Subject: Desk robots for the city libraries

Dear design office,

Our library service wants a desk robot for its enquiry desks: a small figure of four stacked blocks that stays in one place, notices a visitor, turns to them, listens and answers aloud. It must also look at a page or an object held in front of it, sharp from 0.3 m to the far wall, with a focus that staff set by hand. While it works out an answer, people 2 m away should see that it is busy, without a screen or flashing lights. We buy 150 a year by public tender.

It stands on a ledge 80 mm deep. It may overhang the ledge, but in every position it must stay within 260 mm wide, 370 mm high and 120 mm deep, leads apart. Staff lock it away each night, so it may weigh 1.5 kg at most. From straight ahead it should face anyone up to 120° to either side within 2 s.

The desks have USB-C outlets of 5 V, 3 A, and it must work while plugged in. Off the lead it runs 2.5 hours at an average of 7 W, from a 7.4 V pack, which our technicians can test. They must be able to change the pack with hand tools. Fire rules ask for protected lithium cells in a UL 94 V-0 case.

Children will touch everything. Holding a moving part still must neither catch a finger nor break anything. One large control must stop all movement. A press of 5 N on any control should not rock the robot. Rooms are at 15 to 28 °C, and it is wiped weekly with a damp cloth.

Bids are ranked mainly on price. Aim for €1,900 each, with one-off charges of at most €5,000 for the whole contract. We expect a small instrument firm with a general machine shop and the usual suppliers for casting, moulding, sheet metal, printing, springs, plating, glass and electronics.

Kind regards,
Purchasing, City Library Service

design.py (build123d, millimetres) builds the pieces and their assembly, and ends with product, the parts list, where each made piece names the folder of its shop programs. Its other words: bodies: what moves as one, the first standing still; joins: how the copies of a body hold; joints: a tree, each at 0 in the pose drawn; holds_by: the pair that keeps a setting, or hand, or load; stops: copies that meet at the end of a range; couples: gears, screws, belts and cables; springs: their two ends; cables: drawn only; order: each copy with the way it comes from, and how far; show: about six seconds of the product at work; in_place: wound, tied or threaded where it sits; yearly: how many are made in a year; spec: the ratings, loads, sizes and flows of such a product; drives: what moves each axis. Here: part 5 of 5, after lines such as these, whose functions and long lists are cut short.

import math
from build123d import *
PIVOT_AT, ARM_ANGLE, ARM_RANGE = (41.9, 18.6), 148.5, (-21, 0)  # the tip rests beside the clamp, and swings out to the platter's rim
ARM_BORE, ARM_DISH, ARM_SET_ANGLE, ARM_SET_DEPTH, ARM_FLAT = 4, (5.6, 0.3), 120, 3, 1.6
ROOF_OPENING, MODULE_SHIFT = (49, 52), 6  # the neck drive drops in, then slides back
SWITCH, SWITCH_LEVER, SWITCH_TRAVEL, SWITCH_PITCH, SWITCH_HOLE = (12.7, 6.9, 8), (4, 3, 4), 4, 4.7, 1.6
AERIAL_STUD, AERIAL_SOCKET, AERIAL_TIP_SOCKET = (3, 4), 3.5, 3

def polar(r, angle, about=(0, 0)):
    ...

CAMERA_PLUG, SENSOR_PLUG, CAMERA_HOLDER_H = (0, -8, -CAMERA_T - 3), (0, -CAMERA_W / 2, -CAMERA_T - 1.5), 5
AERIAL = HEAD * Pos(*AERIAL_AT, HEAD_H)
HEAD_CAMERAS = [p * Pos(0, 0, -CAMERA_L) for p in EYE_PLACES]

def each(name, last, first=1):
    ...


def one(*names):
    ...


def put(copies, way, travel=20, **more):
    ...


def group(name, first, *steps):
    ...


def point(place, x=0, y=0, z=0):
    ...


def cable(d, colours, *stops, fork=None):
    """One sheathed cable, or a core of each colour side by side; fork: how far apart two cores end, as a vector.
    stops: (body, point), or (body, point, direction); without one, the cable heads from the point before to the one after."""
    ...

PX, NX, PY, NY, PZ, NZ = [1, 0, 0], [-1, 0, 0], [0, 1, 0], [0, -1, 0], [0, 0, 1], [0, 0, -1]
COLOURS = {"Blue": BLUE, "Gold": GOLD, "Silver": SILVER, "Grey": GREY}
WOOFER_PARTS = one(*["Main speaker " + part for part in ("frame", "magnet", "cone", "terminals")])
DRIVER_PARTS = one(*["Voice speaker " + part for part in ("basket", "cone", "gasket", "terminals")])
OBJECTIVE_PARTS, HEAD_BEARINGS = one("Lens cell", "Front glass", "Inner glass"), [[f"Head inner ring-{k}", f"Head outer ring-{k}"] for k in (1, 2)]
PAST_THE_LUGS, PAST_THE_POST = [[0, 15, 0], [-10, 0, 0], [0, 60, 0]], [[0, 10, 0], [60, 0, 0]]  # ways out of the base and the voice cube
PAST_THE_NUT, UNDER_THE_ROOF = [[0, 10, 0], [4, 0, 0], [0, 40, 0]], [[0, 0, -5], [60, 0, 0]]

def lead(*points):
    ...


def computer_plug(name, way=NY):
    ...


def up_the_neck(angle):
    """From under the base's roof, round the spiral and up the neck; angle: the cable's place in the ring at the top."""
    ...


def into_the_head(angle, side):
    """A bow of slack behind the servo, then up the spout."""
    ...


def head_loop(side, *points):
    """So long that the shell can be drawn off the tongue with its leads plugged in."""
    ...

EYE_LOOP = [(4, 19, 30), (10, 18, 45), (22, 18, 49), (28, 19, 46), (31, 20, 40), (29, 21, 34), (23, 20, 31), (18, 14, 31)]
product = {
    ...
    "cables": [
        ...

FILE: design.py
        *cable(2.2, "black", computer_plug("eye 1"), *lead([-67, 16, 82], [-56, 3, 84], [-38, -14, 80], [-22, -15, 72], [-8, -4, 80], [11, -3, 82]), *up_the_neck(60), *into_the_head(0, 1),
               *head_loop(1, *EYE_LOOP), ("head", point(HEAD_CAMERAS[1], *CAMERA_PLUG), NY)),
        *cable(2.2, "black", computer_plug("eye 2"), *lead([-58, 17, 82], [-48, 7, 85], [-23, 5, 84], [-8, 16, 74], [7, 13, 73], [16, 3, 80]), *up_the_neck(120), *into_the_head(180, -1),
               *head_loop(-1, *EYE_LOOP), ("head", point(HEAD_CAMERAS[0], *CAMERA_PLUG), NY)),
        *cable(1.2, "grey", computer_plug("aerial"), *lead([-52, 18, 81], [-44, 9, 89], [-30, -14, 90], [-8, -21, 86], [8, -16, 84], [16, -7, 83]), *up_the_neck(180), *into_the_head(90, -1),
               *head_loop(-1, (2, 22, 40), (8, 12, 50), (14, 12, 38), (24, 21, 33), (28, 19, 43)), ("head", point(AERIAL, z=-AERIAL_STUD[1]), PZ)),
    ],
    "order": [
        group("disk unit", "Disk tray",
              put(["Pivot inner ring-1", "Pivot outer ring-1"], PY), put(["Pivot inner ring-2", "Pivot outer ring-2"], PY),
              put(one("Disk motor", "Disk motor shaft"), PY), put(each("Small screw", 2), NY), put("Platter hub", NY), put("Hub set screw", PZ),
              put("Clutch pad", NY), put("Platter", NY), put("Hub clamp", NY), put(["Small screw-3"], NY), put("Disk bracket", NY),
              group("arm", "Disk arm", put("Suspension", NY), put("Suspension screw", NY), put("Arm shaft", PY),
                    put("Arm set screw", [polar(1, ARM_ANGLE + ARM_SET_ANGLE)[0], 0, polar(1, ARM_ANGLE + ARM_SET_ANGLE)[1]])),
              put(["@arm"], NY, 30), put(["Yoke-1"], PY), put("Coil magnet", PY), put(each("Yoke spacer", 2), PY), put(each("Arm bumper", 2), PY),
              group("coil", "Coil carrier", put("Voice coil", PY)), put(["@coil"], PY),
              put("Arm clip", [polar(1, ARM_ANGLE + ARM_SET_ANGLE + 180)[0], 0, polar(1, ARM_ANGLE + ARM_SET_ANGLE + 180)[1]], 5),
              put(["Yoke-2"], PY), put(each("Yoke screw", 2), PY), put("Return spring", PY), put("Disk cover", PY, 40), put(each("Disk cover screw", 2), PY)),
        group("key board", "Key board", *[put([f"Key switch-{k}", f"Key switch stem-{k}"], NY) for k in (1, 2)], put(one("Power switch", "Power switch lever"), NY), put(each("Key switch cap", 2), NY)),
        group("floor plate", "Floor plate", put(each("Leg nut", 4), PZ)),
        group("roof plate", "Roof plate", put(each("Roof nut", 6) + each("Tower nut", 4), NZ), put(["Roof nut-7"], NY, 10)),
        group("back", "Back panel", put(each("Board standoff", 5) + each("Computer standoff", 4), PY, 30),
              put("Charger", NY), put(each("Charger screw", 2), PY), put("Back guard", PY), put(each("Guard screw", 8), NY), put("Main board", NY), put("Thermal pad", NY), put("Computer", NY), put(each("Board screw", 9), NY)),
        group("pack", "Battery holder", put(each("Holder insert", 2), NZ), put("Battery pad", NZ, 50), put("Battery", NZ, 50)),
        {"put": one("Base shell")},
        put(each("Base insert", 4), NX), put(each("Base insert", 8, 5), PX), put(each("Back insert", 4), PY),
        put("Speaker cloth", NY), put("Speaker mesh", NY), put("Speaker panel", NY), put("Key", NY), put(one("Key bezel", "Slider bezel"), NY),
        put(WOOFER_PARTS, PY, 75), put(each("Speaker screw", 4), PY, 75),
        {"put": each("Microphone boot", 2), "path": PAST_THE_LUGS}, {"put": each("Microphone", 2), "path": PAST_THE_LUGS},
        put(["@disk unit"], PY, 80), put(each("Tray screw", 3), PY, 75), put("Disk pane", NY), put("Slider", PY, 80),
        {"put": ["@key board"], "path": PAST_THE_LUGS}, put(each("Key board screw", 4), PY, 65),
        put(["@floor plate"], PY, 75), {"put": one("Inlet mesh"), "path": [[0, 0, 5], [0, 60, 0]]}, put(["@roof plate"], PY, 75), put(each("Roof screw", 6), PZ),
        put(each("Leg", 4), NZ), put(each("Leg screw", 4), NZ, 35), put(each("Foot", 4), NZ), put(each("Foot pad", 4), NZ),
        group("lens", "Lens barrel", put("Drag ring", NY), put("Focus ring", NY), put("Focus stop", PY), put("Focus shim", NY),
              group("front", "Front ring", put(OBJECTIVE_PARTS, PY)), put(["@front"], NY, 30)),
        group("lens cube", "Lens cube",
              put(each("Lens cube insert", 4), NX), put(each("Lens cube insert", 8, 5), PX), put(each("Lens cube insert", 12, 9), PZ), put(each("Lens cube insert", 16, 13), PY),
              put("Lens baffle", NY), put("Faceplate", NY), put(["@lens"], NY), put(each("Barrel screw", 4), PY, 70), put("Sensor board", PY, 80), put(each("Camera screw", 2), PY, 65)),
        put(["@lens cube"], PZ), put(each("Tower screw", 4), PZ, 70), put("Rear plate", PY), put(each("Plate screw", 8, 5), PY),
        group("neck drive", "Bearing housing",
              put(["Neck inner ring-1", "Neck outer ring-1"], PZ), put("Bearing spacer", PZ), put("Inner spacer", PZ),
              put(["Neck inner ring-2", "Neck outer ring-2"], PZ), put("Stop pin", PZ), put("Top plate", PZ),
              group("cradle", "Servo cradle", put(each("Cradle insert", 3), PZ)), put(["@cradle"], NZ), put(each("Housing screw", 3), PZ),
              put("Neck", PZ, 35), put("Gear spacer", NZ, 25), put("Neck gear", NZ), put("Neck circlip", NZ),
              group("neck servo", one("Servo", "Servo output"), put("Servo gear", PZ), put("Horn screw", PZ)), put(["@neck servo"], PY), put(each("Servo screw", 2), NZ)),
        {"put": ["@neck drive"], "path": [[0, -MODULE_SHIFT, 0], [0, 0, 55]]}, put(each("Plate screw", 4), PZ),
        group("voice cube", "Voice cube",
              put(each("Voice cube insert", 4), NX), put(each("Voice cube insert", 8, 5), PX), group("grille", "Grille", put("Voice speaker cloth", PY)), put(["@grille"], NY),
              {"put": DRIVER_PARTS, "path": PAST_THE_POST}, {"put": one("Speaker clamp"), "path": PAST_THE_POST}, put(each("Grille screw", 4), PY, 70),
              {"put": each("Vent mesh", 4), "path": [[0, -10, 0], [60, 0, 0]]}),
        put(["@voice cube"], PZ), put(each("Neck screw", 4), PZ, 65),
        group("head drive", "Servo bracket", put(each("Bracket insert", 2), PZ),
              group("head shaft", "Head shaft", *[put(bearing, PZ) for bearing in HEAD_BEARINGS]), put(["@head shaft"], PZ), put("Head coupler", NZ),
              group("head servo", ["Servo-2", "Servo output-2"], put("Head hub", PZ)), put(["@head servo"], NZ), put(each("Servo screw", 4, 3), NZ)),
        {"put": ["@head drive"], "path": UNDER_THE_ROOF}, put(each("Voice cube screw", 10, 9), PZ),
        put("Head back", PZ), put("Shaft washer", PZ), put("Shaft screw", PZ),
        group("head", "Head shell",
              put(each("Head insert", 3), PY), put("Aerial insert", PZ), put(one("Eye ring", "Square bezel", *[f"{colour} collar" for colour in COLOURS]), NY),
              put(one("Round window", "Square window"), NY), put("Eye rim", NY), put(each("Camera", 2), PY, 45), put(each("Camera screw", 6, 3), PY, 35),
              put([f"{colour} button-1" for colour in COLOURS], PY, 45),
              group("head board", "Head board", *[put([f"Button switch-{k}", f"Button switch stem-{k}"], NY) for k in range(1, 5)]),
              put(["@head board"], PY, 40), put(each("Head board screw", 2), PY, 35),
              group("aerial", "Aerial base", put("Aerial coil", PZ), put("Aerial tip", PZ)), put(["@aerial"], PZ)),
        {"put": each("Cable tie", 3), "in_place": "tied"}, put(["@head"], NY, 45), put(each("Head screw", 3), PY),
        {"put": ["@pack"], "path": PAST_THE_NUT}, put(each("Holder screw", 2), NZ), put(["@back"], PY, 45), put(each("Back screw", 5), PY),
        group("lamp", "Right cover", put("Side lamp", NX), put("Side block", PX), put(each("Block screw", 3), NX)),
        put(one("Left cover", "Lens cube cover", "Voice cube cover"), NX), put(["@lamp"], PX), put(["Lens cube cover-2", "Voice cube cover-2"], PX),
        put(each("Base cover screw", 4) + each("Lens cube screw", 4) + each("Voice cube screw", 4), NX),
        put(each("Base cover screw", 8, 5) + each("Lens cube screw", 8, 5) + each("Voice cube screw", 8, 5), PX, 30),
    ],
    "show": [
        {"move": {"slider": SWITCH_TRAVEL}, "seconds": 0.4},
        {"light": True, "seconds": 0.3},
        {"move": {"neck": -60, "head": -30, "platter": 360, "disk arm": ARM_RANGE[0]}, "seconds": 1.3},
        {"move": {"neck": 60, "head": 40, "platter": 900, "disk arm": -3, "focus": 180}, "seconds": 2},
        {"move": {"neck": -34, "head": -20, "platter": 1440, "disk arm": ARM_RANGE[0], "focus": -20}, "seconds": 1.5},
        {"move": {"neck": 0, "head": 0, "platter": 1800, "disk arm": 0, "focus": 0}, "seconds": 0.9},
    ],
    "spec": {"grams": 1300, "volts": 7.4, "watts": 7, "run_hours": 2.5},
}
